**Kick-off: below-elbow myoelectric prosthesis**

Our prosthetics workshop needs its own forearm for people who have lost a hand below the elbow. It consists of a socket for the limb, a powered wrist that turns the hand, a battery, and pattern-recognition control from eight muscle channels. The hand is bought. We expect to build 40 a year, each to a scan of its wearer.

**Fit (first wearer)**
- The limb's tip lies 119 mm from the wrist face.
- At most 60 mm across at the wrist, 115 mm elsewhere, and 300 mm long. In the elbow's crease the edge stays within 220 mm of the wrist face.
- At most 750 g without the hand.
- It stays on without straps.

**The hand**
- It fits a 50 mm wrist and locks with 2.6 mm balls into a 35 mm bore. A 32 mm crown of twelve teeth turns it, and a 7 mm six-band coaxial plug feeds it. Confirm these sizes on the first hand.
- It runs on 7.4 V and draws 3 A, or 5 A during a grip.

**Loads and motion**
- Payload is 5 kg, hand included. Its centre may lie 100 mm beyond the wrist face and 20 mm off the wrist's axis, and the wrist must still turn it.
- 25 rpm unloaded, through at least a full turn.
- The wrist holds 5 N m without current.
- The joint between hand and forearm holds a 223 N pull.
- Any push-button survives 50 N.

**Use**
- A day's wear takes 1 Ah. Charging is by the magnetic plug of a 10 V medical supply, with the arm switched off.
- Sweat, rain and air up to 45 °C, but no bathing.
- Electronics can be changed without cutting the arm open.

We have lathes, mills, printers, a laser and a bench for laminating and thermoforming. Suppliers offer gears, grinding, heat treatment, plating, castings, mouldings, sheet metal, springs and circuit boards.

**Design reasoning**

I start with the loads. Five kilograms is 49 N. At 20 mm off the axis it asks 0.98 N m of the wrist; at 100 mm beyond the wrist face it bends the wrist with 4.9 N m. Forty millimetres behind the wrist face, a nylon tube of 33 mm mean radius and 3 mm wall would see 49 × 140 / (π × 33² × 3) = 0.7 MPa. The shell's wall is therefore set by handling, and the joints need the attention.

Length is scarce. The limb's tip is at 119 mm and the socket's wall takes 3, so everything on the axis must fit in 116 mm. The forearm widens quickly, though, so battery and controller can lie along its walls.

**Turning the hand with wires through the middle**

The hand's plug sits on the axis, so its six leads must leave there. A motor with a planetary gearhead on that axis would put its output shaft in their way. I use a fixed hollow stem for plug and leads, let the toothed coupling turn round it, and stand the gear shafts in a circle round both. The motor lies behind, and the whole rotator is 70 mm long. The plug stands still while the hand's contacts slide round it, so rotation is endless.

A coreless 22 × 24 mm motor gives 6 mN m at 0.9 A and 9,800 rpm at 7.2 V. For 25 rpm the ratio may be at most 9,800 / 25 = 392. For 1 N m at a cautious efficiency of 0.53 it must be at least 1 / (0.006 × 0.53) = 314. Five spur stages, 38/18 × 48/12 × 48/12 × 36/12 × 41/12, give 346: 28 rpm and 1.10 N m.

Holding a load with current would drain the battery and heat the motor even while the hand stands still. A self-locking worm has an efficiency below 0.5; with three more meshes at 0.9 I would get at most 0.006 × 392 × 0.5 × 0.73 = 0.86 N m, too little. I choose a bought two-way no-back clutch. Placed on the lay shaft it is 164:1 away from the hand, so a 9 mm unit that slips at 0.03 N m comes close, and its slip protects the teeth.

At 5 N m the last mesh carries 5,000 / 10.25 = 488 N along the pitch line, or 519 N with the separating force. That settles its module of 0.5, hardened 42CrMo4 and a 3 mm journal beside the pinion; the faster shafts manage with 2 mm. The output gear overhangs its 6801 bearing by 6.25 mm, and the bearings stand 7 mm apart, so the front 686 bearing and the stem take 519 × 6.25 / 7 = 463 N. I come back to that below.

The hand's weight should not reach these bearings. Its balls lock into a hardened ring in the drum's mouth, and the coupling only turns it. The drum slides into an aluminium collar bonded in the shell, and four pins key it there. Radial screws could hold it, but they would pierce the shell. A threaded lock ring at the face can be reached as soon as the hand is off, and its lip also retains the hardened ring.

**Holding the limb, letting the air out**

A liner with a locking pin would insulate the skin from the electrodes, and its lock would need the space before the limb's tip. I use suction, with thin wings that spring over the bones of the elbow. The socket is 3 mm thick in the body and thinner in the wings.

It has to come out for service, so it is a separate piece held by three M3 screws. These sit close together along the arm: one 183 mm from the wrist, the others at 214 and 234. Alone they would take the payload as a couple between the front screw and the other two, some 74 mm apart on the slant: roughly 49 × 324 / 74 = 215 N. So the suction valve gets a second job. Its 22 mm PVC tube screws into the socket's closed end through a guide in the shell and props that end about 100 mm from the wrist. The screws together then carry about 49 × 199 / 111 = 88 N. A coin turns the tube. A flap lets air out, and a button lets it in for taking the arm off.

Seventeen stainless domes touch the skin: two for each channel and one reference. Each clamps the wall over an O-ring, with a turned shoulder setting the squeeze at 0.4 mm, so the printed wall's thickness doesn't matter to the seal. Eight small amplifiers sit near the contacts, since long unamplified leads would pick up noise.

**Power and cables**

The hand's 7.4 V means two lithium-polymer cells in series; 50 × 34 × 7 mm cells of 1.3 Ah fit against the walls. The charging port's face is also the power button. Its contacts' tails land on the board before the switch bottoms, so a hard push bypasses the switch.

The hand's supply runs in AWG22 as far as the wrist. The controller has 3-pin sockets for channels, 5 for supply and 8 for wrist and hand, so these kinds can't be confused. The eight channel plugs are alike and need numbering. In the closed arm the controller clips into a cradle on the shell's floor, and the amplifiers sit in a foam ring round the socket's end. The ring goes in with the socket, so no lead is pulled.

**Making forty, no two alike**

Shell and socket differ for every wearer. Lamination would need a plaster form each time and separately bonded brackets. Sintered PA12 comes straight from the scan, with guide, cradle and bosses grown on. Cases with fine windows are printed in resin. Rotator parts are the same in every arm, but 40 a year justifies no die, so the metal ones are turned, milled and hobbed. Foam is cut flat.

Assembly starts with the rotator on the bench: output bearing, coupling, ball race and gear, then the shafts, slowest first. The gear plate closes over them, guided by a long pin before the journals enter. Plug, wrist board, motor, rear gears and cover follow. The cells are sealed into their sleeves on the bench. The collar is bonded into the shell, cells and port go in from the elbow end, and the rotator from the wrist. The wired socket slides in last, along one straight line. Service reverses this: three screws and the valve tube free the socket, and controller and amplifiers are exchanged as closed units.

**Against the brief**

- Size: met. 53 mm at the wrist, about 104 at the widest, about 270 long over the socket's brim, and about 196 at the crease. The limb's tip lies at 116 + 3 = 119 mm.
- Mass: about 670 g by estimate against 750; to be weighed.
- Staying on without straps: to be tested on the wearer.
- Turning 5 kg at 20 mm: to be tested. The motor gives 1.10 N m continuously against 0.98, and the small rest must cover the friction of the hand's balls under the bending load. If that takes more than 0.12 N m, the motor must be stronger.
- 25 rpm: met at 7.2 V, with 28 before gear drag; below 6.4 V at the latest, a nearly empty pack falls short. The controller must switch off before that, which isn't in the model yet. Full turn: met, endless.
- Payload at 100 mm: low stress in the shell; screws and valve prop to be tested.
- Holding 5 N m: not met yet, and the weakest point. The clutch gives 0.03 × 164 = 4.9 N m before mesh friction adds to it, so it must be set to at least 5 / 164 = 0.0305 N m. The front bearing's 463 N exceeds its static rating of about 440 N, the main bearing's 519 + 463 = 982 N is just under its 1,040 N, and the 463 N puts some 300 MPa into the stem, which is therefore turned from cold-drawn bar. With friction the clutch may slip only at 7 N m, which makes all these loads 1.4 times as high. Before release the bearings must be larger or further apart, and the stem recalculated.
- 223 N pull: the collar's bond sees 223 / (π × 50 × 20) = 0.07 MPa. The ball groove rests on unconfirmed hand sizes, so fit and pull are both to be tested with the hand.
- 50 N on a button: on the port's, pushed in the middle, it puts 25 N on each 2.2 mm contact tail, 7 MPa, and about 12.5 N on each board screw; a push at one end loads one side more, so screw pull-out is to be tested. The valve's button lands on the rim of its skirt, at 50 / 38 = 1.3 MPa.
- Hand current: not met yet, and still to be tested. The 5 A slow fuse and the hand's 3 A resetting fuse must ride through a grip. At 45 °C the latter holds only about 2.5 A, less than the hand's normal 3 A, so it must be larger. With the wrist motor at 1.5 A, a 5 A grip would ask 5 + 1.55 = 6.55 A of 6.5 A cells. The controller therefore limits that motor to 1.2 A, for 5 + 1.25 = 6.25 A; that still leaves the wrist 1.10 × 1.2 / 0.9 = 1.47 N m for short efforts.
- 1 Ah: met by new cells, with 1.3; at 80% of that, 1.04 is left and they must be changed. Eight channels: met; the recognition software isn't shown.
- 10 V charging with the arm off: provided for; to be tested.
- Sweat, rain and heat: not met yet, and still to be tested. The shell's rim has no gasket, so water gets in; it leaves by two drains behind the collar, and the boards are coated or potted. The cells' sleeves, though, open toward the elbow and would hold salty water round the lithium cells while the arm hangs. Soft silicone therefore covers their mouths and fills their lead notches, which makes a cell slower to change. It hardly sticks to the leads' PTFE, so the leads need etched or silicone insulation there, and these seals must be proved in salt water before any arm is released to a wearer. How hot cells and motor get in 45 °C air has yet to be worked out.
- Changing electronics: met, though the boards of port, pack and wrist, and the amplifiers' leads at the contacts, have to be unsoldered.

Two more points stay open. The contact caps barely clear the shell on the way in, and one soft sleeve has to give about 0.5 mm; printing tolerances must be added to that sum. One edge of the valve tube stands about 4 mm proud in its slanted mouth, which must be raised round it.

design.py (build123d, millimetres) builds the pieces and their assembly, and ends with product, the parts list, where each made piece names the folder of its shop programs. Its other words: bodies: what moves as one, the first standing still; joins: how the copies of a body hold; joints: a tree, each at 0 in the pose drawn; flexible: thin and springy; stops: copies that meet at the end of a range; couples: gears, screws, belts and cables; followers: pushed along until they touch; springs: their two ends; order: each copy with the way it comes from, and how far; show: about six seconds of the product at work; beside: lies by the product; in_place: wound, tied or threaded where it sits; yearly: how many are made in a year; spec: the ratings, loads, sizes and flows of such a product; drives: what moves each axis; tools: tool points with their payload; harnesses: wires and cables with their ends, holds and runs, cut to length; tolerances: datums, sizes and fits that matter, by piece. Part 1 of 3:

FILE: design.py
"""Below-elbow myoelectric prosthesis, opened for service: forearm shell with wrist rotator, battery and charging port
pattern-recognition controller, eight electrode amplifiers and the inner socket."""
import functools
import math

from build123d import *


# ---- Forearm shell: x from the wrist face to the elbow, z to the front of the arm; angles run from +z toward -y
SHELL_WALL, SHELL_STEP = 3, 44
SHELL_ROWS = [(-26.5, 26.5, -26.5, 26.5), (-36, 35, -35.5, 35.5), (-44, 43, -43, 43), (-49, 49, -48, 48),
              (-49, 54, -53, 47), (-43, 52, -52, 42), (-29, 45, -51, 45)]  # y0, y1, z0, z1 at each step
SHELL_RIM = [(188, 1), (192, 0.5), (210, 0.5), (230, 0), (241, 1), (246, 2), (250, 2), (248, 0.5), (233, 1), (223, 0),
             (229, 0), (246, 0), (253, 1), (248, 2.5), (241, 1.5), (227, 2), (208, 2.5), (193, 2.5)]  # x and flare, every 20 deg
WRIST_BUILD_UP, WRIST_BUILD_UP_L = 5.5, 50  # extra wall round the collar
NOTCH_BUILD_UP, NOTCH_BUILD_UP_L, NOTCH_BUILD_UP_ANGLE = 2, 22, 28  # extra wall round the front screw, and how far it spreads
SOCKET_SCREW_LS, SCREW_GRIP, SCREW_BOSS_R = (10, 8), 3.1, 4  # front and side screws
SCREW_SITES = [(183, 6, 7.5, 5.5), (234, 266, 5.5, 7.5),  # x, angle, depth to the socket's anchor, radius of the boss's foot
               (214, 149, 8.8, 10)]  # this boss stands between the tracks of two pairs of contacts
WING_HOLE, WING_HOLE_D = (238, 94), 5  # airs the gap behind the near wing
PORT_SITE = (123, 5)
DRAIN_SITES, DRAIN_D = [(21, 150), (21, 240)], 3  # behind the collar, the lowest place of the hanging arm: sweat and rain leave here

# ---- Inner socket: x from its closed end
SOCKET_WALL = 3
WING_THINNING = (0, 0, 0, 0, 0, 0.5, 1.6, 1)  # at each row and ring: the wings spring over the condyles at about 12 N/mm
SOCKET_ROWS = [(0, -4, 4, -4, 4), (7, -19, 21, -19, 21), (28, -33, 38, -36, 36), (52, -40, 40, -45, 37)]  # x, y0, y1, z0, z1
SOCKET_RINGS = [  # x and radius every 30 deg: belly, condyles, grip above the condyles, brim
    [(66, 37), (72, 37), (82, 38), (88, 40), (87, 45), (87, 49), (89, 47), (90, 46), (89, 42), (85, 38), (78, 37), (70, 36)],
    [(75, 37), (82, 37), (109, 37), (122, 38), (118, 42), (114, 46), (114, 46), (117, 45), (120, 41), (117, 36), (105, 35), (82, 35)],
    [(82, 36), (89, 35), (126, 32), (140, 30), (134, 33), (129, 36), (128, 37), (133, 37), (138, 34), (136, 32), (122, 32), (90, 34)],
    [(86, 37), (94, 35), (137, 31), (152, 32), (143, 35), (138, 33), (137, 34), (142, 35), (150, 36), (151, 39), (132, 40), (96, 37)]]
SOCKET_FLAT = {210: 3, 240: 5, 270: 4.5, 300: 1.5}  # angle and depth of the flat on the body's lower outer side, which lets it pass the shell's wings
FLAT_SHARES = (0, 0, 0.5, 1, 1, 0.5, 0, 0)  # of that depth, at each row and ring
SOCKET_SCREW, SOCKET_SCREW_HEAD, ANCHOR_D, ANCHOR_L, ANCHOR_FLANGE_D, ANCHOR_FLANGE_T = 3, 6.7, 5, 3.5, 8, 0.8
VALVE_SITE = (12, 276)  # sites on the socket: percent of the way to the brim, angle
DIMPLE_SITE, DIMPLE_D, DIMPLE_DEPTH = (19, 0), 6, 0.5
SEAT_D, SEAT_H, SEAT_SUNK, SEAT_SPIGOT_D, SEAT_SPIGOT_L = 27, 8, 1.5, 21, 3
SEAT_PAD, SEAT_DISH, SEAT_BLEND = 2.5, 0.5, 0.8  # the pad ends within the wall, and the dished spigot carries on the curve of the skin side
ANCHOR_SITES, ANCHOR_BOSS_R, ANCHOR_FOOT_R, ANCHOR_FOOT_SUNK = ((68, 12), (71, 242), (58, 150)), 5, 9, 2  # the bosses are rooted in the wall all round
CHANNELS = [((32, 303), (53, 305)), ((29, 353), (52, 354)), ((31, 34), (50, 34)), ((38, 247), (53, 252)),
            ((39, 202), (52, 202)), ((38, 73), (54, 83)), ((39, 170), (52, 166)), ((36, 108), (52, 115))]  # green and blue contact
REFERENCE_SITE, REFERENCE_TURN = (45, 95), -50
TAIL_TURNS = [(65, 170), (0, 130), (-5, 210), (-30, 200), (30, 160), (10, 240), (0, 150), (30, 190)]  # where each cap's sleeve points
PAD_H, PAD_WALL = 0.25, 2.2
CAP_D, CAP_TOP_D, CAP_H, CAP_ROOM_D, CAP_ROOM_H, CAP_TAIL = 10, 7.6, 2.6, 6.9, 1.7, 14
DOME_D, DOME_H, DOME_KEY, STUD_D, STUD_L, LUG_T, LUG_W, LUG_TAIL = 10.5, 3, 1.5, 2, 4.7, 0.3, 1.2, 11
NUT_D, NUT_H, NUT_BARREL_D, NUT_BARREL_L, NUT_FLATS = 6.5, 1.6, 4.2, 1.5, 3  # the barrel ends 0.7 short of the dome
DOME_CORD, DOME_SHOULDER_D, DOME_SHOULDER_H = 1.5, 7, 1.1  # the turned shoulder bears on the wall and sets its O-ring's squeeze: 0.4, or 27%
DOME_Z = -PAD_WALL - DOME_SHOULDER_H
CORD = 1  # all other O-rings have this cord and are squeezed by 15 to 20%

# ---- Valve tube: z outward from the face of the socket's valve seat. It is screwed in through the shell once the socket is seated
VALVE_THREAD, VALVE_PITCH, VALVE_L, VALVE_LAND, VALVE_BORE, VALVE_CUP_D = 16, 1, 11.5, 3, 11.5, 17
TUBE_D, TUBE_L, TUBE_SLOT, TUBE_SEAL_ZS, WEB_Z, FLAP_SEAT_Z = 22, 30, (2.5, 3.5), (-2.2, 5), 10, 13  # slot for a coin: width, depth
TUBE_CHAMFER, COIN_D = 1, 22  # the tube ends in the slanted mouth of its guide, where any coin from 19 up to this size turns it
SIEVE_D, SIEVE_T, SIEVE_HOLE_D, SIEVE_HOLES, SIEVE_HOLES_R = 12.5, 2, 1.5, 6, 3.5  # flush in the tube's inner end, so that no skin is drawn into the bore
GUIDE_D, GUIDE_PLAY, GUIDE_GAP, GUIDE_REACH = 27, 0.2, 1.5, 70  # the shell's sleeve round the tube ends this gap short of the seat
FLAP_X, FLAP_D, FLAP_STEM_D, VENT_D, VENT_Y = 3.1, 6, 1.5, 1.2, 1.9
RELEASE_X, RELEASE_D, RELEASE_HOLE, RELEASE_HEAD_D, RELEASE_TRAVEL, RELEASE_GLUED = -2.8, 2.5, 2.9, 5, 1.5, 2
RELEASE_SPRING = (4.2, 0.4, 5, 9.5, 6)  # outside, wire, coils, free and fitted length: 2.9 N shut it, against 1 N of a full vacuum

# ---- Wrist rotator: z from the wrist face inward, y to the front of the arm
COLLAR_D, COLLAR_L, GLUE_GROOVE = 50, 20, (9, 13, 0.4)  # the usual 50 mm lamination collar; from, to and depth of the grooves that key its epoxy
LOCK_THREAD, LOCK_PITCH, LOCK_L, LOCK_BORE, LOCK_LIP = 48, 0.5, 4, 36, 1.5
DRUM_D, BODY_D, NOSE_D, BAND_END, DRUM_L, SLIP = 47, 45.5, 42, 16, 40, 0.1
SEAL_Z, SEAL_W, SEAL_D, KEY_Z, KEY_ANGLES = 13, 1.4, 45.5, 17.4, range(0, 360, 90)
RACE_D, RACE_BORE, RACE_Z, RACE_END, RACE_BALL, RACE_GROOVE = 39, 35, LOCK_LIP + SLIP, 6, 2.6, 0.6  # takes the ball ring of a quick-disconnect hand; sizes estimated
CROWN_D, CROWN_BORE, CROWN_TEETH, CROWN_GAP, CROWN_Z, DISC_Z, DISC_T = 32, 27, 12, 5, 6, 8, 2.5
MOUTH_D, WALL_Z, ROOM_Z, ROOM_D = 38, 14, 20, 42
MAIN_BEARING, NOSE_BEARING, NOSE_BEARING_Z = (12, 14.9, 21, 5), (6, 8.2, 13, 5), 7  # bore, inner ring, outside, width
HUB_HEX, HUB_BORE, HUB_END, RING_WIRE = 10, 7.2, 27, 0.8
PLATE_D, PLATE_Z, FLOOR_Z, CUP_D, PLATE_BOSS_D, PLATE_BOSS_Z = 43, 34, 36.5, 36, 10.5, 28
STEM_D, STEM_BORE, STEM_SEAT_D, STEM_FLANGE_D, STEM_FLANGE_T = 6.8, 3.5, 7, 9.5, 0.8
PLUG_D, PLUG_TIP_Z, PLUG_THREAD, PLUG_PITCH, BANDS, BAND_W, BAND_PITCH = 7, -2, 4, 0.5, 6, 0.7, 1.1  # six-band coaxial plug
BUSH_D, BUSH_L, BUSH_FLANGE_D, BUSH_FLANGE_T, JOURNAL, RUNNING, PRESS, LIGHT_PRESS = 3.5, 2, 4.5, 0.4, 2, 0.04, 0.02, 0.01
HEAVY_BUSH_D, HEAVY_BUSH_L, HEAVY_JOURNAL = 4, 3, 3
MOTOR_D, MOTOR_L, MOTOR_BOSS_D, MOTOR_SHAFT, MOTOR_FLAT, MOTOR_SCREW_X = 22, 24, 7, 3, 1.1, 6.5
CLUTCH_D, CLUTCH_L, CLUTCH_SPIGOT_D, CLUTCH_SOCKET, LAY_FLAT, BOND_LINE = 9, 12, 6, 4, 0.75, 0.02
MOUNT_Z, MOUNT_T, COVER_H, COVER_WALL, REAR_Z, REAR_FACE = 64.5, 2, 3.5, 1, 66.7, 2
PILLARS = [(15 * math.cos(math.radians(a)), 15 * math.sin(math.radians(a))) for a in (32, 148, 228, 312)]
PILLAR_AF, PILLAR_THREAD, SMALL_SCREW, SINK_D, RADIAL_Z, RADIAL_ANGLES = 3, 2, 1.6, 3.2, 37.7, range(18, 360, 72)
BOARD_SCREWS = [(19.7 * math.cos(math.radians(a)), 19.7 * math.sin(math.radians(a))) for a in (62, 118, 248, 292)]
BOARD_T, THIN_BOARD_T = 1, 0.8
HEADERS = {"J1": (-16, 2.2, 270), "J2": (-3, -16, 0), "J3": (15.5, 0.3, 180)}  # x and y of pin 1, turn: rotation, hand signals, hand supply
PLUG_PADS, MOTOR_PADS, LEAD_NOTCH = (17.2, -7.1), (-12, 12.5), (11.6, -5, 2.6)  # the plug's leads come up through the notch: x, y, radius
CLOCK_PIN, CLOCK_PIN_Z, CLOCK_PIN_L = (-13, -2), 17, 22  # clocks the gear plate on the drum, and enters it before the journals do
# Gear train: 38/18 x 48/12 x 48/12 x 36/12 x 41/12 = 346; 9800 rpm at 7.2 V give 28 rpm
PINION_TEETH, SHIFT, BACKLASH = 12, 0.3, 0.03
STAGES = [(0.5, 41, 20.5, 4.5), (0.4, 36, 25.5, 3), (0.3, 48, 28.9, 2), (0.3, 48, 31.3, 2)]  # from the output back: module, wheel's teeth, z, face
SHAFT_SEATS = [(4, 3.5), (3, 2.7), (3, 2.7)]  # wheel's bore and neck of each pinion shaft
WHEEL_PRESS = (0.025, 0.02, 0.02)  # on each pinion shaft: at its loosest a wheel still holds until the clutch slips
FIRM_PRESS, RACE_PRESS = 0.03, 0.08  # firm: the stem and the small bushes, which only their fit holds
REAR_MODULE, MOTOR_TEETH, IDLER_TEETH, LAY_TEETH = 0.3, 18, 25, 38
SHAFT_R = STAGES[0][0] * (STAGES[0][1] + PINION_TEETH) / 2
SHAFT_ANGLES = [90 - sum(2 * math.degrees(math.asin(m * (n + PINION_TEETH) / 4 / SHAFT_R)) for m, n, _, _ in STAGES[k + 1:]) for k in range(4)]
SHAFTS = [(SHAFT_R * math.cos(math.radians(a)), SHAFT_R * math.sin(math.radians(a))) for a in SHAFT_ANGLES]
CENTRES = [(0, 0), *SHAFTS]
MESH_ANGLES = [math.degrees(math.atan2(b[1] - a[1], b[0] - a[0])) for a, b in zip(CENTRES, SHAFTS)]
CLUTCH_TURN, LAY_TURN = MESH_ANGLES[3] + 180 / PINION_TEETH, 270 + 180 / LAY_TEETH
FRONT_BUSHES = [(HEAVY_BUSH_D, HEAVY_BUSH_L, HEAVY_JOURNAL, PRESS), *2 * [(BUSH_D, BUSH_L, JOURNAL, FIRM_PRESS)]]
SHOULDER_Z, REAR_SHOULDER_Z = ROOM_Z + BUSH_FLANGE_T + SLIP, PLATE_Z - BUSH_FLANGE_T - SLIP
LAY_Z, LAY_FLAT_L = FLOOR_Z + CLUTCH_L - CLUTCH_SOCKET, CLUTCH_SOCKET + 0.5
IDLER_Y = SHAFT_R - REAR_MODULE * (LAY_TEETH + IDLER_TEETH) / 2
MOTOR_Y = IDLER_Y - REAR_MODULE * (IDLER_TEETH + MOTOR_TEETH) / 2

# ---- Charging port: z outward from the shell's skin
DROP = ((5, 9.5), (-9.2, 5.5), 36)  # x and radius of the teardrop's two ends, radius of its flanks
BEZEL_TOP, BEZEL_SEAT, BEZEL_RIM, PRINT_GAP = 1.5, -1.2, 2.6, 0.3
BUTTON_TOP, BUTTON_FACE, BUTTON_LIP = 1.7, 1.1, 1  # the lip round the face lets the teardrop plug lie one way only
PORT_PAD, PORT_LEDGE, BUTTON_Z = -3.5, -4.4, -5.2  # top of the case, ledge over the button's flange, underside of that flange
PORT_CASE_INSET, NECK_INSET, FLANGE_INSET, PORT_LUG_R = -2, 1.4, 1.6, 2.4  # insets from the bezel's outline
GASKET_INSETS, GASKET_T = (-0.3, 3.4), 3  # case and button both squeeze it onto the board, by 27% at rest
PORT_BOARD, PORT_BOARD_TOP, PORT_BOARD_T = (-30, 16.5, 23), -7.4, 1.6  # x0, x1, width
PORT_SCREWS, PORT_SCREW_L = [(x, y) for x in (-9, 13.5) for y in (-8.7, 8.7)], 5
PORT_PADS = {ref: (-27.8, y) for ref, y in (("J2", -7.2), ("J3", 7.7), ("J4", 0.7))}
SWITCH_X, SWITCH_W, SWITCH_BODY_H, SWITCH_H, SWITCH_TRAVEL, PLUNGER_D, PLUNGER_L = 0.8, 6.2, 2.6, 3.5, 0.8, 2.9, 2
LIGHTS, LIGHT_D = [(6.7, -3.6), (6.7, 3.6)], 2.2  # two lamps under each
IDLE_TRAVEL, BUTTON_TRAVEL, MAGNET_D, MAGNET_T = 0.15, 0.7, 6, 4  # the contacts land on the board 0.25 after the switch makes and 0.25 before it bottoms
MAGNET_Z = PORT_BOARD_TOP + SWITCH_H + IDLE_TRAVEL
CONTACT_XS, CONTACT_D, CONTACT_COLLAR_D, CONTACT_COLLAR_T, CONTACT_COLLAR_Z, CONTACT_TAIL_D = (-6, 7.5), 1.6, 3.5, 0.6, -3.4, 2.2
BUTTON_SPRING = (3.3, 0.3, 4, 5.6, CONTACT_COLLAR_Z - PORT_BOARD_TOP)  # outside, wire, coils, free and fitted length: 1 N at rest

# ---- Battery
CELL, SLEEVE_WALL, FOAM, FOAM_CORNER, CELL_LEAD_X = (50, 34, 7), 1, (30, 14, 6), 3, 22.5
CELL_X, CELL_R, CELL_LEAN, CELL_ANGLES = 74, 32.3, 10, (90, 314)
GUARD_BOARD, GUARD_X, GUARD_RIB, CELL_PADS = (22, 30), 6, 3, ((8, 0), (8, 7))

# ---- Controller and amplifiers
CASE_L, CASE_W, CASE_H, CASE_WALL, END_CAP_L, END_BEAD_D, END_BEAD_Z = 55, 27, 9, 1, 3, 1.2, 3.8
CHANNEL_XS, END_SOCKETS = (-13.5, -4.5, 4.5, 13.5), ((7.6, 5), (-3, 8))  # end sockets: y, pins; none takes another's plug
CHANNEL_SOCKETS = [(CHANNEL_XS[k], side) for k, side in ((3, 1), (2, 1), (1, 1), (1, -1), (0, -1), (2, -1), (3, -1), (0, 1))]
MAIN_BOARD, MAIN_BOARD_Z = (52.6, 24.6), -1
AMP_L, AMP_W, AMP_H, AMP_NOSE_W, AMP_NOSE_L, AMP_TAPER, AMP_WALL = 35, 15, 5, 6, 2.4, 2.4, 0.8
AMP_BOARD, AMP_BOARD_Z = (26, 12.8), -1.3
TIE_W, TIE_T, FLAT_CABLE = 2.4, 0.6, (2.9, 1)
# In the closed arm the controller is clipped into a cradle on the shell's floor, and the amplifiers lie round the socket's closed end
# in a foam ring, each with its lead toward its contacts and its flat cable toward the controller
CRADLE_SITE, CRADLE_DEPTH, CRADLE_WALL, POCKET_L, RAIL_Y, RAIL_STOP = (79, 180), 10.8, 1.5, 7, 9, 2.2
FINGER_X, FINGER_W, FINGER_T, FINGER_BARB = -21, 6, 1.1, 0.7
NEST_X, NEST_T, NEST_SQUEEZE, NEST_CORNER = 118, 8, 1, 1
NEST_WINDOWS = [(328, 37, 5, [4]), (11, 32, AMP_W - NEST_SQUEEZE, [1]), (53, 32.5, 5, [2, 3]), (93, 33, 5, [6, 8]), (132, 35.5, 5, [7, 5])]  # angle, radius, mouth, channels from the inside out
NEST_BORES = [(5, -3, 23), (22, -6.5, 15)]  # y, z, radius: round the socket's end and its valve seat
NEST_NOTCHES = [(PORT_SITE[1], 35.5, 27), (208, 35, 30)]  # angle, radius, width: for the port, and the cables on the shell's floor


def pose(x, y, z, yaw, pitch, roll):
    return Pos(x, y, z) * Rot(Z=yaw) * Rot(Y=-pitch) * Rot(X=roll)


def lying(x, y, length):
    lean = math.atan2((SOCKET_SCREW_HEAD - SOCKET_SCREW) / 2, length - 0.3)
    return pose(x, y, SOCKET_SCREW_HEAD / 2 * math.cos(lean), 90, math.degrees(lean) - 90, 0)


FOREARM = pose(2, -3, 36.8, 0, 5, 35)
SOCKET = pose(363, -3, 35, 14, 13, -4)
VALVE_TUBE = Pos(195, 72, TUBE_D / 2 + 0.15) * Rot(Y=90)
# The socket goes in along one straight line, on which it and its caps clear the shell; no wing has to spring
SEATED, WAY_OUT = pose(116, 1, -10, 4.5, 9.5, 0), pose(0, 0, 0, 2.5, 2, 0).x_axis.direction  # its place in the closed shell, and that line
CONTROLLER = pose(256, 20, 21, 11, -19, 21)
AMPLIFIERS = [pose(*p) for p in [(337, 1, 54, 21, 43, 123), (351, -29, 48, 21, 66, 26), (351, -27, 30, 26, 59, 35), (363, -1, 6.4, 56, 7, 24),
                                 (363, -30, 27, -2, 71, -14), (364, -43, 36, 18, 68, 42), (372, -34, 11, 55, 24, 41), (358, -59, 24, 0, 15, -30)]]


# ---- Sculpted walls
def spline(values, closed=False):
    """A cubic spline through evenly spaced rows of numbers, as a function of the row's index."""
    count, poles = len(values), [tuple(v) for v in values]
    for _ in range(20):
        for i in range(count) if closed else range(1, count - 1):
            poles[i] = tuple((6 * v - a - b) / 4 for v, a, b in zip(values[i], poles[i - 1], poles[(i + 1) % count]))
    if not closed:
        poles += [tuple(2 * a - b for a, b in zip(poles[i], poles[j])) for i, j in ((-1, -2), (0, 1))]

    def at(t):
        i = math.floor(t) if closed else min(max(math.floor(t), 0), count - 2)
        f = t - i
        weights = ((1 - f) ** 3, 3 * f ** 3 - 6 * f * f + 4, -3 * f ** 3 + 3 * f * f + 3 * f + 1, f ** 3)
        near = [poles[(i + k) % len(poles)] for k in range(-1, 3)]
        return tuple(sum(w * v for w, v in zip(weights, column)) / 6 for column in zip(*near))
    return at


def on_ellipse(x, y0, y1, z0, z1, angle, more=0):
    a = math.radians(angle)
    return (x, (y0 + y1) / 2 - ((y1 - y0) / 2 + more) * math.sin(a), (z0 + z1) / 2 + ((z1 - z0) / 2 + more) * math.cos(a))


shell_row, shell_rim, wing_thinning = spline(SHELL_ROWS), spline(SHELL_RIM, closed=True), spline([(t,) for t in WING_THINNING])
socket_sections = [12 * [row] for row in SOCKET_ROWS] + [[(x, -r, r, -r, r) for x, r in ring] for ring in SOCKET_RINGS]
socket_hoops = [spline([on_ellipse(*row, 30 * k, -share * SOCKET_FLAT.get(30 * k, 0)) for k, row in enumerate(section)], closed=True)
                for section, share in zip(socket_sections, FLAT_SHARES)]


def shell_skin(u, angle):
    """A point of the shell's outside; u runs from the wrist (0) to the rim (1)."""
    length, flare = shell_rim(angle / 20)
    return Vector(on_ellipse(u * length, *shell_row(u * length / SHELL_STEP), angle, flare * u ** 16))


@functools.cache
def socket_rib(angle):
    return spline([hoop(angle / 30) for hoop in socket_hoops])


def socket_skin(u, angle):
    """A point of the socket's outside; u runs from the closed end (0) to the brim (1)."""
    return Vector(socket_rib(angle)(u * (len(socket_hoops) - 1)))


def tangent_plane(skin, u, angle):
    """The plane that touches a skin: x toward the elbow, z outward."""
    along, around = skin(u + 1e-4, angle) - skin(u - 1e-4, angle), skin(u, angle + 0.01) - skin(u, angle - 0.01)
    return Plane(skin(u, angle), along.normalized(), around.normalized().cross(along.normalized()))


def on_shell(x, angle):
    return tangent_plane(shell_skin, x / shell_rim(angle / 20)[0], angle).location


def on_socket(percent, angle):
    return tangent_plane(socket_skin, percent / 100, angle).location


def shell_wall(u, angle):
    x, (screw_x, screw_angle, *_) = shell_skin(u, angle).X, SCREW_SITES[0]
    away = math.hypot((x - screw_x) / NOTCH_BUILD_UP_L, math.remainder(angle - screw_angle, 360) / NOTCH_BUILD_UP_ANGLE)
    return SHELL_WALL + WRIST_BUILD_UP * max(0, 1 - x / WRIST_BUILD_UP_L) ** 2 + NOTCH_BUILD_UP * math.exp(-away ** 2)


def socket_wall(u, angle):
    """Full in the body and at the front notch, thin in the wings, and thicker again in their brim."""
    return SOCKET_WALL - wing_thinning(u * (len(WING_THINNING) - 1))[0] * (1 - math.cos(math.radians(angle / 2)) ** 16)


def wall(skin, thickness, crown, start=0.0, closed=False, hoops=28):
    """The wall under a skin: lofts of its outside, its crowned rim and its inside."""
    def hoop(points):
        return Wire([Edge.make_spline(points, periodic=True, parameters=list(range(len(points) + 1)))])

    rows = [start + (1 - start) * k / hoops for k in range(hoops + 1)]
    grid = [[(tangent_plane(skin, u, a), thickness(u, a)) for a in range(185, 545, 10)] for u in rows]
    outside = [hoop([p.origin for p, _ in row]) for row in grid]
    inside = [hoop([p.origin - p.z_dir * t for p, t in row]) for row in grid]
    rim = [hoop([p.origin - p.z_dir * t * (1 - math.cos(a)) / 2 + p.x_dir * crown * math.sin(a) for p, t in grid[-1]])
           for a in map(math.radians, (45, 90, 135))]
    if closed:
        inside[0] = hoop([p.origin * 0.8 + Vector(t, 0, 0) for p, t in grid[0]])
        end = [Face(outside[0]), Face(inside[0])]
    else:
        end = Shell.make_loft([outside[0], inside[0]], ruled=True).faces()
    lofts = [Shell.make_loft(wires) for wires in (outside, [outside[-1], *rim, inside[-1]], inside)]
    return Solid(Shell([*end, *(face for shell in lofts for face in shell.faces())])).fix()


def screw_place(x, angle, depth):
    """Where a boss of the shell meets its anchor. Both faces lie along the socket's way, so they slide onto each other."""
    skin = Plane(on_shell(x, angle))
    return Plane(skin.origin, WAY_OUT, skin.z_dir - WAY_OUT * skin.z_dir.dot(WAY_OUT)).offset(-depth).location


WRIST = FOREARM * Plane.YZ.location
PORT = FOREARM * on_shell(*PORT_SITE)
ANCHORS = [SEATED.inverse() * screw_place(*site[:3]) for site in SCREW_SITES]
GUIDE = SEATED * on_socket(*VALVE_SITE) * Pos(Z=SEAT_H)  # the valve tube's place in the closed shell
CRADLE = on_shell(*CRADLE_SITE) * Pos(Z=-CRADLE_DEPTH) * Rot(Y=180)  # the controller's place there
NEST = FOREARM * Plane.YZ.offset(NEST_X).location
CONTACTS = [on_socket(*site) * Pos(Z=PAD_H) * Rot(Z=-turn) for pair, turns in zip(CHANNELS, TAIL_TURNS) for site, turn in zip(pair, turns)]
CONTACTS.append(on_socket(*REFERENCE_SITE) * Pos(Z=PAD_H) * Rot(Z=-REFERENCE_TURN))
CELLS = [FOREARM * Pos(CELL_X, -0.5, 0) * Rot(X=a) * Pos(Z=CELL_R) * Rot(Y=-CELL_LEAN) for a in CELL_ANGLES]
UP = (Align.CENTER, Align.CENTER, Align.MIN)
DOWN = (Align.CENTER, Align.CENTER, Align.MAX)


# ---- Sketches that several pieces share
def stepped(start, *steps, edge=0.2, bore=False):
    """The (r, z) contour of a turned face from steps of (diameter, z at its end). Outer corners are chamfered; a low step is a taper."""
    points, side = [], -1 if bore else 1
    for k, (d, end) in enumerate(steps):
        for j, z, inward in ((k - 1, start, 1), (k + 1, end, -1)):
            rise = side * (d - steps[j][0]) / 2 if 0 <= j < len(steps) else d
            cut = min(edge, 0.4 * rise)
            if cut <= 0 or rise < 0.25:
                points.append((d / 2, z + 0.3 * inward * (cut > 0)))
            else:
                points += [(d / 2 - side * cut, z), (d / 2, z + cut * inward)][::inward]
        start = end
    return points


def half_section(outside, inside=None):
    inside = inside or [(0, outside[0][1]), (0, outside[-1][1])]
    return Face(Wire.make_polygon([(r, 0, z) for r, z in (*outside, *inside[::-1])]))


def gear_outline(module, teeth, shift=0.0, z=0.0):
    """Involute teeth of 20 degrees, the first on +x."""
    pitch, alpha = module * teeth / 2, math.radians(20)
    base, tip, root = pitch * math.cos(alpha), pitch + module * (1 + shift), pitch - module * (1.25 - shift)
    involute = lambda r: math.tan(a := math.acos(min(base / r, 1))) - a
    half = lambda r: (module * (math.pi / 2 + 2 * shift * math.tan(alpha)) - BACKLASH) / 2 / pitch + involute(pitch) - involute(r)
    low = max(base, root)
    radii, edges = [low + (tip - low) * f for f in (0, 0.15, 0.4, 0.7, 1)], []
    point = lambda r, k, side: (r * math.cos(a := 2 * math.pi * k / teeth + side * half(r)), r * math.sin(a), z)
    for k in range(teeth):
        for side in (-1, 1):
            edges.append(Edge.make_spline([point(r, k, side) for r in radii]))
            if low > root:
                edges.append(Edge.make_line(point(root, k, side), point(low, k, side)))
        edges += [Edge.make_line(point(tip, k, -1), point(tip, k, 1)), Edge.make_line(point(root, k, 1), point(root, k + 1, -1))]
    face = Face(Wire(edges))
    return face if face.normal_at().Z > 0 else -face


def teardrop_arcs(inset, z=0.0):
    """The port's outline, anticlockwise: two round ends joined by tangent arcs, each by three points."""
    (x1, r1), (x2, r2), flank = DROP
    cx = ((flank - r2) ** 2 - (flank - r1) ** 2 + x1 ** 2 - x2 ** 2) / (2 * (x1 - x2))
    cy = math.sqrt((flank - r1) ** 2 - (cx - x1) ** 2)
    touch = lambda x, side: Vector(cx, -side * cy, z) + Vector(x - cx, side * cy).normalized() * (flank - inset)
    return [(touch(x1, -1), (x1 + r1 - inset, 0, z), touch(x1, 1)), [touch(x, 1) for x in (x1, 0, x2)],
            (touch(x2, 1), (x2 - r2 + inset, 0, z), touch(x2, -1)), [touch(x, -1) for x in (x2, 0, x1)]]


def teardrop(inset, z):
    return Face(Wire([Edge.make_three_point_arc(*arc) for arc in teardrop_arcs(inset, z)]))


def flatted(d, flat, z=0.0):
    """A round with one flat on +x, this far from its centre."""
    y = math.sqrt(d * d / 4 - flat * flat)
    return Face(Wire([Edge.make_three_point_arc((flat, y, z), (-d / 2, 0, z), (flat, -y, z)), Edge.make_line((flat, -y, z), (flat, y, z))]))


def wrap(circles):
    """Where a band round circles (x, y, r), given anticlockwise, meets and leaves each: start, middle and end of its arcs."""
    normals = [math.atan2(b[1] - a[1], b[0] - a[0]) - math.acos((a[2] - b[2]) / math.dist(a[:2], b[:2])) for a, b in zip(circles, circles[1:] + circles[:1])]
    turns = [(normals[k - 1], (normals[k] - normals[k - 1]) % math.tau) for k in range(len(circles))]
    return [[(x + r * math.cos(a + f * turn), y + r * math.sin(a + f * turn)) for f in (0, 0.5, 1)] for (x, y, r), (a, turn) in zip(circles, turns)]


def wrapped(circles):
    arcs = wrap(circles)
    return Face(Wire([edge for k, arc in enumerate(arcs) for edge in (Edge.make_line(arcs[k - 1][2], arc[0]), Edge.make_three_point_arc(*arc))]))


def pear(grow):
    """The circles round motor pinion and lay wheel."""
    return [(0, MOTOR_Y, 9.5 + grow), (0, SHAFT_R, REAR_MODULE * (LAY_TEETH + 2) / 2 + 0.6 + grow)]


def amplifier_outline(inset, z):
    """A body with sloping shoulders, and a neck round the cable at each end."""
    neck = AMP_L / 2 - AMP_NOSE_L
    quarter = [(neck - AMP_TAPER, AMP_W / 2), (neck, AMP_NOSE_W / 2), (AMP_L / 2, AMP_NOSE_W / 2)]
    half = [*((x, -y) for x, y in quarter), *quarter[::-1]]
    face = Face(Wire.make_polygon([(side * x, side * y, z) for side in (1, -1) for x, y in half]))
    outline = face.fillet_2d(1.3, face.vertices()).outer_wire()
    face = Face(outline.offset_2d(-inset) if inset else outline)
    return face if face.normal_at().Z > 0 else -face


def radial(angle, r, z):
    """A place on the drum's side, z pointing outward."""
    return Rot(Z=angle) * Pos(r, 0, z) * Rot(Y=90)


# ---- Shell and socket
def shell_fittings():
    """The valve tube's guide and the controller's cradle, grown out to the middle of the shell's wall"""
    half_l, half_w, half_h, root = CASE_L / 2 + PRINT_GAP, CASE_W / 2 + PRINT_GAP, CASE_H / 2 + PRINT_GAP, 2 * CRADLE_DEPTH
    with BuildPart() as part:
        with Locations(GUIDE * Pos(Z=GUIDE_GAP)):
            Cylinder(GUIDE_D / 2, GUIDE_REACH, align=UP)
        with Locations(CRADLE * Pos(half_l + (CRADLE_WALL - POCKET_L) / 2, 0, half_h + CRADLE_WALL)):  # pocket for the closed end
            Box(POCKET_L + CRADLE_WALL, 2 * (half_w + CRADLE_WALL), root, align=DOWN)
        with Locations(CRADLE * Pos(half_l - POCKET_L, 0, half_h)):
            Box(2 * POCKET_L, 2 * half_w, root, align=DOWN, mode=Mode.SUBTRACT)
        with Locations(CRADLE * Pos(half_l, 0, -CASE_H / 2)):  # water runs under the controller, between the rails, and out of the pocket
            Box(POCKET_L, RAIL_Y, root, align=DOWN, mode=Mode.SUBTRACT)
        for side in (-1, 1):
            with Locations(CRADLE * Pos(0, side * RAIL_Y, -CASE_H / 2)):  # rail with a stop behind the end cap
                Box(2 * half_l + CRADLE_WALL, 2 * CRADLE_WALL, root, align=DOWN)
                with Locations((-half_l - CRADLE_WALL / 2, 0, RAIL_STOP)):
                    Box(CRADLE_WALL, 2 * CRADLE_WALL, root, align=DOWN)
            with BuildSketch(Plane(CRADLE * Plane.YZ.offset(FINGER_X).location)):  # sprung finger; its barb slopes both ways
                tip, back = CASE_W / 2 - FINGER_BARB, half_w + FINGER_T
                outline = [(half_w, -root), (back, -root), (back, half_h + 1.6), (half_w, half_h + 1.6), (tip, half_h - 0.3), (half_w, half_h - 1.2)]
                Polygon([(side * y, z) for y, z in outline[::side]], align=None)
            extrude(amount=FINGER_W / 2, both=True)
        for k in range(2, 7):
            y0, y1, z0, z1 = shell_row(k / 2)
            with BuildSketch(Plane.YZ.offset(k / 2 * SHELL_STEP)):
                with Locations(((y0 + y1) / 2, (z0 + z1) / 2)):
                    Circle((y1 - y0 - SHELL_WALL) / 2)
        loft(mode=Mode.INTERSECT)
    return part.part


def make_forearm_shell():
    port, fittings = on_shell(*PORT_SITE), shell_fittings()
    with BuildPart() as part:
        add(wall(shell_skin, shell_wall, 0.9, start=-0.03))
        split(bisect_by=Plane.YZ)
        seat = COLLAR_D + 4 * SLIP
        bore = stepped(-1, (seat + 0.4, 0), (seat, GLUE_GROOVE[0]), (seat + 2 * GLUE_GROOVE[2], GLUE_GROOVE[1]), (seat, DRUM_L), bore=True)
        revolve(Plane.YZ * half_section(bore), Axis.X, mode=Mode.SUBTRACT)
        add(fittings)
        with Locations(GUIDE):
            Cylinder((TUBE_D + GUIDE_PLAY) / 2, GUIDE_REACH, align=UP, mode=Mode.SUBTRACT)
        fillet(part.edges(Select.NEW).filter_by(GeomType.BSPLINE), 0.6)
        extrude(port * teardrop(PORT_CASE_INSET - 1.5, BUTTON_Z), 2.5)  # pad, with a flat seat for the port's case
        extrude(port * teardrop(PORT_CASE_INSET - PRINT_GAP, PORT_PAD), -4, mode=Mode.SUBTRACT)
        with Locations([port * Pos(x, y, PORT_PAD) for x, y in PORT_SCREWS]):
            Cylinder(PORT_LUG_R + PRINT_GAP, 4, align=DOWN, mode=Mode.SUBTRACT)
        extrude(port * teardrop(-PRINT_GAP, BEZEL_SEAT), 3, mode=Mode.SUBTRACT)
        extrude(port * teardrop(NECK_INSET - PRINT_GAP, 0), BUTTON_Z, mode=Mode.SUBTRACT)
        with Locations(on_shell(*WING_HOLE)):
            Hole(WING_HOLE_D / 2, 2 * SHELL_WALL)
        with Locations([on_shell(*site) for site in DRAIN_SITES]):
            Hole(DRAIN_D / 2, SHELL_WALL + WRIST_BUILD_UP)
        for k, (x, angle, depth, foot) in enumerate(SCREW_SITES):
            with Locations(screw_place(x, angle, depth)):
                Cone(SCREW_BOSS_R, foot, depth - SHELL_WALL + 1, align=UP)
                with Locations((0, 0, SOCKET_SCREW_LS[k > 0] - SCREW_GRIP)):
                    CounterSinkHole(SOCKET_SCREW / 2 + 0.2, SOCKET_SCREW_HEAD / 2, depth + 1, 90)
                    Cylinder(SOCKET_SCREW_HEAD / 2 + 0.2, depth, align=UP, mode=Mode.SUBTRACT)
    return part.part


def make_inner_socket():
    with BuildPart() as part:
        add(wall(socket_skin, socket_wall, 1.1, closed=True))
        with Locations(CONTACTS):
            Cylinder(CAP_D / 2, 1.8, align=DOWN)
            with Locations((0, 0, -PAD_WALL)):
                Cylinder(DOME_D / 2 + PRINT_GAP, 3, align=DOWN, mode=Mode.SUBTRACT)
        with BuildSketch(*map(Plane, CONTACTS)):  # the flats hold each contact nut against turning
            Circle(NUT_BARREL_D / 2 + 0.2)
            Rectangle(NUT_D, NUT_FLATS + PRINT_GAP, mode=Mode.INTERSECT)
        extrude(amount=2 * PAD_WALL, both=True, mode=Mode.SUBTRACT)
        with Locations(on_socket(*DIMPLE_SITE)):
            Cone(DIMPLE_D / 4, 3 * DIMPLE_D / 4, 2 * DIMPLE_DEPTH, mode=Mode.SUBTRACT)
        for top, site in zip(ANCHORS, ANCHOR_SITES):
            foot = Plane(on_socket(*site)).offset(-ANCHOR_FOOT_SUNK)
            add(Solid.make_loft([Wire.make_circle(ANCHOR_FOOT_R, foot), Wire.make_circle(ANCHOR_BOSS_R, Plane(top))], ruled=True))
        with Locations(ANCHORS):
            Cylinder(ANCHOR_D / 2 + 0.15, 12, mode=Mode.SUBTRACT)
            with Locations((0, 0, ANCHOR_FLANGE_T - ANCHOR_L)):
                Cylinder(ANCHOR_FLANGE_D / 2 + 0.2, 6, align=DOWN, mode=Mode.SUBTRACT)
        with Locations(on_socket(*VALVE_SITE) * Pos(Z=-SEAT_SUNK)):
            Cylinder(SEAT_D / 2 - 0.3, SEAT_PAD, align=DOWN)
            Cylinder(SEAT_D / 2 + 0.2, 5, align=UP, mode=Mode.SUBTRACT)
            Cylinder(SEAT_SPIGOT_D / 2 + 0.2, 16, mode=Mode.SUBTRACT)
        fillet(part.edges(Select.NEW).filter_by(GeomType.BSPLINE), SEAT_BLEND)
    return part.part


ANCHOR = stepped(-ANCHOR_L, (ANCHOR_FLANGE_D, ANCHOR_FLANGE_T - ANCHOR_L), (ANCHOR_D, 0))
SEAT_END = -SEAT_SUNK - SEAT_SPIGOT_L
VALVE_SEAT = ([*stepped(SEAT_END, (SEAT_SPIGOT_D, -SEAT_SUNK))[:2], (SEAT_SPIGOT_D / 2, -SEAT_SUNK), *stepped(-SEAT_SUNK, (SEAT_D, SEAT_H), edge=0.6)],
              [(SEAT_SPIGOT_D / 2 - 0.5, SEAT_END), (VALVE_THREAD / 2, SEAT_END + SEAT_DISH),
               *stepped(SEAT_END, (VALVE_THREAD, SEAT_H - VALVE_LAND), (TUBE_D + SLIP, SEAT_H), edge=0.4, bore=True)[2:]])
VALVE_RELIEF, TUBE_GROOVE_D = (VALVE_THREAD - 1.5, 2), TUBE_D - 1.5  # relief: diameter, length
VALVE_BODY = [*stepped(-VALVE_L, (VALVE_THREAD, -VALVE_LAND - VALVE_RELIEF[1]), (VALVE_RELIEF[0], -VALVE_LAND), (TUBE_D, TUBE_L - TUBE_CHAMFER), edge=0),
              (TUBE_D / 2 - TUBE_CHAMFER, TUBE_L)]
WEB_HOLES = [([(FLAP_X, 0)], FLAP_STEM_D), ([(FLAP_X, -VENT_Y), (FLAP_X, VENT_Y)], VENT_D), ([(RELEASE_X, 0)], RELEASE_HOLE)]
RELEASE_SEAT_Z, RELEASE_ROOF_Z = WEB_Z - 0.85 * CORD, FLAP_SEAT_Z + RELEASE_SPRING[-1]
RELEASE_PIN = stepped(RELEASE_SEAT_Z - 1.2, (RELEASE_HEAD_D, RELEASE_SEAT_Z), (RELEASE_D, RELEASE_ROOF_Z + RELEASE_GLUED), edge=0.1)


def make_anchor():
    with BuildPart() as part:
        revolve(half_section(ANCHOR), Axis.Z)
        Hole(SOCKET_SCREW / 2)
    return part.part


def make_valve_seat():
    with BuildPart() as part:
        revolve(half_section(*VALVE_SEAT), Axis.Z)
    return part.part


def make_valve_body():
    # Leads air and sweat from the socket out through the shell: its flap lets air out, its button lets air in.
    # It also props the socket's closed end in the shell, which takes the arm's bending moment off the front screw
    with BuildPart() as part:
        revolve(half_section(VALVE_BODY), Axis.Z)
        with BuildSketch(Plane.XZ):
            with Locations([(TUBE_GROOVE_D / 2, z) for z in TUBE_SEAL_ZS]):
                Rectangle(2, SEAL_W, align=Align.MIN)
        revolve(axis=Axis.Z, mode=Mode.SUBTRACT)
        for z, d, align in ((SIEVE_T - VALVE_L, SIEVE_D, DOWN), (WEB_Z, VALVE_BORE, DOWN), (FLAP_SEAT_Z, VALVE_CUP_D, UP)):
            with Locations((0, 0, z)):
                Cylinder(d / 2, TUBE_L + VALVE_L, align=align, mode=Mode.SUBTRACT)
        for places, d in WEB_HOLES:
            with Locations(places):
                Hole(d / 2)
        with Locations((0, 0, TUBE_L)):
            Box(2 * TUBE_D, *TUBE_SLOT, align=DOWN, mode=Mode.SUBTRACT)
    return part.part


def make_valve_sieve():
    with BuildPart() as part:
        Cylinder(SIEVE_D / 2 - SLIP, SIEVE_T, align=UP)
        with PolarLocations(SIEVE_HOLES_R, SIEVE_HOLES):
            Hole(SIEVE_HOLE_D / 2)
        chamfer(part.edges().filter_by(GeomType.CIRCLE), 0.15)
    return part.part


def make_release_pin():
    with BuildPart() as part:
        revolve(half_section(RELEASE_PIN), Axis.Z)
    return part.part


def make_release_button():
    # Flush with the tube's end. Its skirt guides it and is its stop; its groove lets the coin down into the tube's slot, and air in under the finger
    skirt, r = FLAP_SEAT_Z + RELEASE_TRAVEL, VALVE_CUP_D / 2 - 0.2
    coin_z = TUBE_L - TUBE_SLOT[1] + math.sqrt(COIN_D ** 2 - VALVE_CUP_D ** 2) / 2
    with BuildPart() as part:
        with Locations((0, 0, skirt)):
            Cylinder(r, TUBE_L - skirt, align=UP)
            chamfer(part.edges().filter_by(GeomType.CIRCLE), 0.4)
            Cylinder(r - 1.2, RELEASE_ROOF_Z - skirt, align=UP, mode=Mode.SUBTRACT)
        with Locations((RELEASE_X, 0, RELEASE_ROOF_Z)):
            Cylinder((RELEASE_D + SLIP) / 2, RELEASE_GLUED, align=UP, mode=Mode.SUBTRACT)
        with PolarLocations(r - 2.5, 3):
            Hole(1)
        with Locations(Pos(Z=coin_z - 0.5) * Rot(X=90)):
            Cylinder(COIN_D / 2, TUBE_SLOT[0] + PRINT_GAP, mode=Mode.SUBTRACT)
    return part.part


def coil(outside, wire, coils, free, fitted):
    return tube(outside, outside - 2 * wire, fitted)


def make_release_spring():
    return coil(*RELEASE_SPRING)


DOME_RIM, STUD_PLAIN_L, STUD_RELIEF = 0.5, 2, 1  # the nut is counterbored clear of the thread's run-out, on the thinnest wall too
DOME = [(STUD_D / 2 - 0.2, STUD_L), (STUD_D / 2, STUD_L - 0.2), (STUD_D / 2, DOME_SHOULDER_H), (DOME_SHOULDER_D / 2, DOME_SHOULDER_H),
        (DOME_SHOULDER_D / 2, 0), (DOME_D / 2, 0), (DOME_D / 2, -DOME_RIM)]
DOME_R = ((DOME_D / 2) ** 2 + (DOME_H - DOME_RIM) ** 2) / (2 * (DOME_H - DOME_RIM))
CONTACT_NUT = (stepped(-NUT_BARREL_L, (NUT_BARREL_D, LUG_T), (NUT_D, NUT_H), edge=0.1),
               stepped(-NUT_BARREL_L, (STUD_D + 0.2, DOME_Z + STUD_PLAIN_L + STUD_RELIEF), (STUD_D, NUT_H), edge=0, bore=True))


def make_dome():
    with BuildPart() as part:
        with BuildSketch(Plane.XZ):
            with BuildLine():
                Polyline((0, -DOME_H), (0, STUD_L), *DOME)
                RadiusArc(DOME[-1], (0, -DOME_H), DOME_R)
            make_face()
        revolve(axis=Axis.Z)
        with BuildSketch(Plane.XY.offset(-DOME_H)):
            RegularPolygon(DOME_KEY / 2, 6, major_radius=False)
        extrude(amount=DOME_KEY, mode=Mode.SUBTRACT)
        with Locations((0, 0, -DOME_H)):  # chip room under the hexagon
            Cylinder(DOME_KEY / 2 + 0.025, DOME_KEY + 0.6, align=UP, mode=Mode.SUBTRACT)
    return part.part


def make_contact_nut():
    # Soldered into its lug, flats along the tail. The dome, tightened to 0.1 Nm from inside the socket, clamps wall and lug against its head
    with BuildPart() as part:
        revolve(half_section(*CONTACT_NUT), Axis.Z)
        with PolarLocations(NUT_FLATS / 2, 2, start_angle=90):
            Box(NUT_D, NUT_D, NUT_BARREL_L, align=(Align.MIN, Align.CENTER, Align.MAX), mode=Mode.SUBTRACT)
    return part.part


def make_contact_cap():
    # Its sloping side rides under the shell's rim
    with BuildPart() as part:
        Cone(CAP_D / 2, CAP_TOP_D / 2, CAP_H, align=UP)
        fillet(part.edges().sort_by(Axis.Z)[-1], 1.2)
        Cylinder(CAP_ROOM_D / 2, CAP_ROOM_H, align=UP, mode=Mode.SUBTRACT)
        Box(CAP_D, LUG_W + PRINT_GAP, LUG_T + PRINT_GAP, align=(Align.MIN, Align.CENTER, Align.MIN), mode=Mode.SUBTRACT)
    return part.part


# ---- Wrist rotator
LOCK_RELIEF_END = LOCK_L + 2.5

COLLAR = (stepped(0, (COLLAR_D, COLLAR_L)),
          stepped(0, (LOCK_THREAD, LOCK_RELIEF_END), (DRUM_D + SLIP, BAND_END), (BODY_D + SLIP, COLLAR_L), bore=True))
LOCK_RING = (stepped(0, (LOCK_THREAD, LOCK_L), edge=0.4), stepped(0, (LOCK_BORE, LOCK_LIP), (NOSE_D + 3 * SLIP, LOCK_L), bore=True))
DRUM = (stepped(RACE_Z, (NOSE_D, LOCK_L), (DRUM_D, BAND_END), (BODY_D, DRUM_L)),
        [*stepped(RACE_Z, (RACE_D, RACE_END), (MOUTH_D, WALL_Z), (MAIN_BEARING[2] - LIGHT_PRESS, WALL_Z + MAIN_BEARING[3]), (MAIN_BEARING[2] - 2, ROOM_Z),
                  (ROOM_D, PLATE_Z), edge=0.3, bore=True)[:-2],
         (ROOM_D / 2, PLATE_Z), (PLATE_D / 2, PLATE_Z),  # the gear plate's shoulder is left square: it sets the shafts' end play
         *stepped(PLATE_Z, (PLATE_D, DRUM_L), edge=0.3, bore=True)[2:]])
RACE = (stepped(RACE_Z, (RACE_D + RACE_PRESS, RACE_END), edge=0.3), stepped(RACE_Z, (RACE_BORE, RACE_END), edge=0.3, bore=True))
BALLS_Z = (RACE_Z + RACE_END) / 2
HEX_Z, GEAR_END = WALL_Z + MAIN_BEARING[3], STAGES[0][2] + STAGES[0][3]
NOSE_END, BOSS_D = NOSE_BEARING_Z + NOSE_BEARING[3], 17
COUPLING = (stepped(CROWN_Z, (CROWN_D, DISC_Z + DISC_T), (BOSS_D, WALL_Z - 0.5), (14, WALL_Z), (MAIN_BEARING[0] + LIGHT_PRESS, HEX_Z), (11.3, GEAR_END), (HUB_HEX - 0.1, HUB_END)),
            stepped(CROWN_Z, (CROWN_BORE, NOSE_BEARING_Z), (NOSE_BEARING[2] - LIGHT_PRESS, NOSE_END), (11, NOSE_END + 0.4), (HUB_BORE, HUB_END), bore=True))
RING_GROOVE_D = HUB_HEX - RING_WIRE
GEAR_PLATE = (stepped(PLATE_BOSS_Z, (PLATE_BOSS_D, PLATE_Z), (PLATE_D - RUNNING, DRUM_L), edge=0.3),
              stepped(PLATE_BOSS_Z, (STEM_SEAT_D, FLOOR_Z - STEM_FLANGE_T), (STEM_FLANGE_D + 0.2, FLOOR_Z), (CUP_D, DRUM_L), bore=True))
STEM_STEPS = [(NOSE_BEARING[0], NOSE_END), (STEM_D, PLATE_BOSS_Z), (STEM_SEAT_D + FIRM_PRESS, FLOOR_Z - STEM_FLANGE_T), (STEM_FLANGE_D, FLOOR_Z)]
PLUG_END = NOSE_BEARING_Z + 2 * PLUG_THREAD
STEM = (stepped(NOSE_BEARING_Z, *STEM_STEPS),
        [(PLUG_THREAD / 2, NOSE_BEARING_Z), (PLUG_THREAD / 2, PLUG_END + 1), (STEM_BORE / 2, PLUG_END + 1), (STEM_BORE / 2, FLOOR_Z - 1.3), (STEM_BORE / 2 + 1.3, FLOOR_Z)])
OUTPUT_HUB_D, SPANNER_HOLES, SPANNER_HOLE_D, SPANNER_R, CLUTCH_HOLE = 14, 4, 2, 20, CLUTCH_SPIGOT_D - 0.03
DOWEL_D, DOWEL_L, KEYWAY_R = 2.5, 4, 24.2
DOWEL_HOLE, KEY_R = DOWEL_D - PRESS, (DRUM_D - SLIP) / 2 - DOWEL_L
DRUM_SEATS = [(SHAFTS[:1], HEAVY_BUSH_D, HEAVY_BUSH_L + 0.8), (SHAFTS[1:3], BUSH_D, BUSH_L + 1), ([CLOCK_PIN], DOWEL_HOLE, ROOM_Z - CLOCK_PIN_Z + 1)]  # places, diameter, depth
PLATE_SEATS = [(SHAFTS[:3], BUSH_D), (SHAFTS[3:], CLUTCH_HOLE), ([CLOCK_PIN], DOWEL_D + 0.02)]
MOUNT = [(*PILLARS[0], 2.6), pear(1.5)[1], *((x, y, 2.6) for x, y in PILLARS[1:])]


def make_collar():
    with BuildPart() as part:
        revolve(half_section(*COLLAR), Axis.Z)
        with BuildSketch(Plane.XY.offset(BAND_END)):  # keyways for the drum's pins
            with Locations([Rot(Z=a) for a in KEY_ANGLES]):
                Rectangle(KEYWAY_R, DOWEL_D + SLIP, align=(Align.MIN, Align.CENTER))
        extrude(amount=COLLAR_L, mode=Mode.SUBTRACT)
        start, end, depth = GLUE_GROOVE
        with BuildSketch(Plane.XZ):
            with Locations((COLLAR_D / 2 - depth, start)):
                Rectangle(1, end - start, align=Align.MIN)
        revolve(axis=Axis.Z, mode=Mode.SUBTRACT)
    return part.part


def make_lock_ring():
    # Clamps the drum against the collar's shoulder; its lip takes the hand's pull from the ball race
    with BuildPart() as part:
        revolve(half_section(*LOCK_RING), Axis.Z)
        with PolarLocations(SPANNER_R, SPANNER_HOLES):
            Hole(SPANNER_HOLE_D / 2)
    return part.part


def make_drum():
    with BuildPart() as part:
        revolve(half_section(*DRUM), Axis.Z)
        with BuildSketch(Plane.XZ):
            with Locations((SEAL_D / 2, SEAL_Z)):
                Rectangle(2, SEAL_W, align=Align.MIN)
        revolve(axis=Axis.Z, mode=Mode.SUBTRACT)
        for places, d, depth in DRUM_SEATS:
            with Locations([(x, y, ROOM_Z) for x, y in places]):
                Hole(d / 2, depth)
        with Locations([radial(a, KEY_R - 1, KEY_Z) for a in KEY_ANGLES]):
            Cylinder(DOWEL_HOLE / 2, 6, align=UP, mode=Mode.SUBTRACT)
        with Locations([radial(a, BODY_D / 2, RADIAL_Z) for a in RADIAL_ANGLES]):
            CounterSinkHole(SMALL_SCREW / 2 + 0.1, SINK_D / 2, 3, 90)
    return part.part


def make_ball_race():
    with BuildPart() as part:
        revolve(half_section(*RACE), Axis.Z)
        with Locations((0, 0, BALLS_Z)):
            Torus(RACE_BORE / 2 + RACE_GROOVE - RACE_BALL / 2, RACE_BALL / 2, mode=Mode.SUBTRACT)
    return part.part


def make_coupling():
    with BuildPart() as part:
        revolve(half_section(*COUPLING), Axis.Z)
        with BuildSketch(Plane.XY.offset(CROWN_Z)):
            Circle(CROWN_BORE / 2)
            with PolarLocations(CROWN_D / 2, CROWN_TEETH):
                Rectangle(8, CROWN_GAP)
            Circle(BOSS_D / 2, mode=Mode.SUBTRACT)
        extrude(amount=DISC_Z - CROWN_Z, mode=Mode.SUBTRACT)
        with BuildSketch(Plane.XY.offset(HEX_Z)):
            Circle(HUB_HEX)
            RegularPolygon((HUB_HEX - RUNNING) / 2, 6, major_radius=False, mode=Mode.SUBTRACT)
        extrude(amount=GEAR_END - HEX_Z, mode=Mode.SUBTRACT)
        with BuildSketch(Plane.XZ):  # DIN 7993 groove with a square floor
            with Locations((RING_GROOVE_D / 2, GEAR_END)):
                Rectangle(2, RING_WIRE, align=Align.MIN)
        revolve(axis=Axis.Z, mode=Mode.SUBTRACT)
    return part.part


def hub_hexagon():
    with BuildSketch() as hexagon:
        RegularPolygon(HUB_HEX / 2, 6, major_radius=False)
        fillet(hexagon.vertices(), 0.6)
    return hexagon.sketch


def make_output_gear():
    (module, teeth, z, face), hexagon = STAGES[0], hub_hexagon()
    with BuildPart() as part:
        extrude(gear_outline(module, teeth, -SHIFT), face)
        Cylinder(OUTPUT_HUB_D / 2, z - HEX_Z, align=DOWN)
        extrude(hexagon, face, both=True, mode=Mode.SUBTRACT)
    return part.part


WHEELS = {"slow_wheel": (*STAGES[1][:2], -SHIFT, STAGES[1][3], SHAFT_SEATS[0][0]),
          "fast_wheel": (*STAGES[2][:2], -SHIFT, STAGES[2][3], SHAFT_SEATS[1][0]),
          "clutch_pinion": (STAGES[3][0], PINION_TEETH, SHIFT, STAGES[3][3], JOURNAL + 2 * BOND_LINE, LAY_FLAT + BOND_LINE),
          "lay_wheel": (REAR_MODULE, LAY_TEETH, 0, REAR_FACE, JOURNAL - RUNNING + 2 * BOND_LINE, LAY_FLAT + BOND_LINE),
          "idler": (REAR_MODULE, IDLER_TEETH, 0, REAR_FACE, DOWEL_D + 0.05),
          "motor_pinion": (REAR_MODULE, MOTOR_TEETH, 0, REAR_FACE, MOTOR_SHAFT + 2 * BOND_LINE, MOTOR_FLAT + BOND_LINE)}  # module, teeth, shift, face, bore, its flat


def wheel(module, teeth, shift, face, bore, flat=None):
    with BuildPart() as part:
        extrude(gear_outline(module, teeth, shift), face)
        if flat:
            extrude(flatted(bore, flat), face, mode=Mode.SUBTRACT)
        else:
            Hole(bore / 2)
    return part.part


def make_slow_wheel():
    return wheel(*WHEELS["slow_wheel"])


def make_fast_wheel():
    return wheel(*WHEELS["fast_wheel"])


def make_clutch_pinion():
    return wheel(*WHEELS["clutch_pinion"])


def make_lay_wheel():
    return wheel(*WHEELS["lay_wheel"])


def make_idler():
    return wheel(*WHEELS["idler"])


def make_motor_pinion():
    return wheel(*WHEELS["motor_pinion"])


def shaft_contour(k, pinion_d, stock=0):
    """Pinion shaft k: journal, neck, pinion, wheel seat, neck, journal."""
    (_, _, z, _), (_, _, wheel_z, wheel_face), (seat, neck) = STAGES[k], STAGES[k + 1], SHAFT_SEATS[k]
    _, length, journal, _ = FRONT_BUSHES[k]
    steps = [(journal - RUNNING + stock, SHOULDER_Z), (neck, z), (pinion_d, wheel_z), (seat + WHEEL_PRESS[k] + stock, wheel_z + wheel_face),
             (neck, REAR_SHOULDER_Z), (JOURNAL - RUNNING + stock, FLOOR_Z)]
    steps = [steps[0], *(b for a, b in zip(steps, steps[1:]) if b[1] - a[1] > 0.01)]
    ends, shoulders = (stepped(ROOM_Z - length, *steps, edge=edge) for edge in (0.3, 0.1))
    return [*ends[:2], *shoulders[2:-2], *ends[-2:]]


def pinion_shaft(k):
    module, _, z, _ = STAGES[k]
    with BuildPart() as part:
        revolve(half_section(shaft_contour(k, SHAFT_SEATS[k][1])), Axis.Z)
        extrude(gear_outline(module, PINION_TEETH, SHIFT, z), STAGES[k + 1][2] - z)
    return part.part


def make_slow_shaft():
    return pinion_shaft(0)


def make_middle_shaft():
    return pinion_shaft(1)


def make_fast_shaft():
    return pinion_shaft(2)


LAY_SHAFT = stepped(LAY_Z, (JOURNAL - RUNNING, REAR_Z + REAR_FACE), edge=0.1)


def make_lay_shaft():
    with BuildPart() as part:
        revolve(half_section(LAY_SHAFT), Axis.Z)
        with Locations((LAY_FLAT, 0, LAY_Z), (LAY_FLAT, 0, REAR_Z)):
            Box(2, 3, LAY_FLAT_L, align=(Align.MIN, Align.CENTER, Align.MIN), mode=Mode.SUBTRACT)
    return part.part


def bush_contours(d, length, bore, press):
    lead_in = [(bore / 2, -length), (bore / 2, BUSH_FLANGE_T - 0.15), (bore / 2 + 0.15, BUSH_FLANGE_T)]
    return stepped(-length, (d + press, 0), (d + BUSH_FLANGE_D - BUSH_D, BUSH_FLANGE_T), edge=0.1), lead_in


def flanged_bush(*sizes):
    with BuildPart() as part:
        revolve(half_section(*bush_contours(*sizes)), Axis.Z)
    return part.part


def make_bush():
    return flanged_bush(*FRONT_BUSHES[1])


def make_heavy_bush():
    return flanged_bush(*FRONT_BUSHES[0])


def make_gear_plate():
    with BuildPart() as part:
        revolve(half_section(*GEAR_PLATE), Axis.Z)
        for places, d in (*PLATE_SEATS, (PILLARS, PILLAR_THREAD), (BOARD_SCREWS, SMALL_SCREW)):
            with Locations([(x, y, DRUM_L) for x, y in places]):
                Hole(d / 2)
        with Locations([radial(a, CUP_D / 2 - 0.2, RADIAL_Z) for a in RADIAL_ANGLES]):
            Cylinder(SMALL_SCREW / 2, 5, align=UP, mode=Mode.SUBTRACT)
    return part.part


def make_stem():
    # Turned from cold-drawn bar, for the front bearing's load
    with BuildPart() as part:
        revolve(half_section(*STEM), Axis.Z)
    return part.part


def make_motor_mount():
    with BuildPart() as part:
        extrude(wrapped(MOUNT), MOUNT_T)
        for places, d in (([(0, MOTOR_Y)], MOTOR_BOSS_D), ([(0, IDLER_Y)], DOWEL_HOLE), (SHAFTS[3:], BUSH_D), (PILLARS, PILLAR_THREAD + 0.2)):
            with Locations(places):
                Hole(d / 2)
        with Locations([(x, MOTOR_Y, MOUNT_T) for x in (-MOTOR_SCREW_X, MOTOR_SCREW_X)]):
            CounterSinkHole(SMALL_SCREW / 2 + 0.1, SINK_D / 2, None, 90)
    return part.part
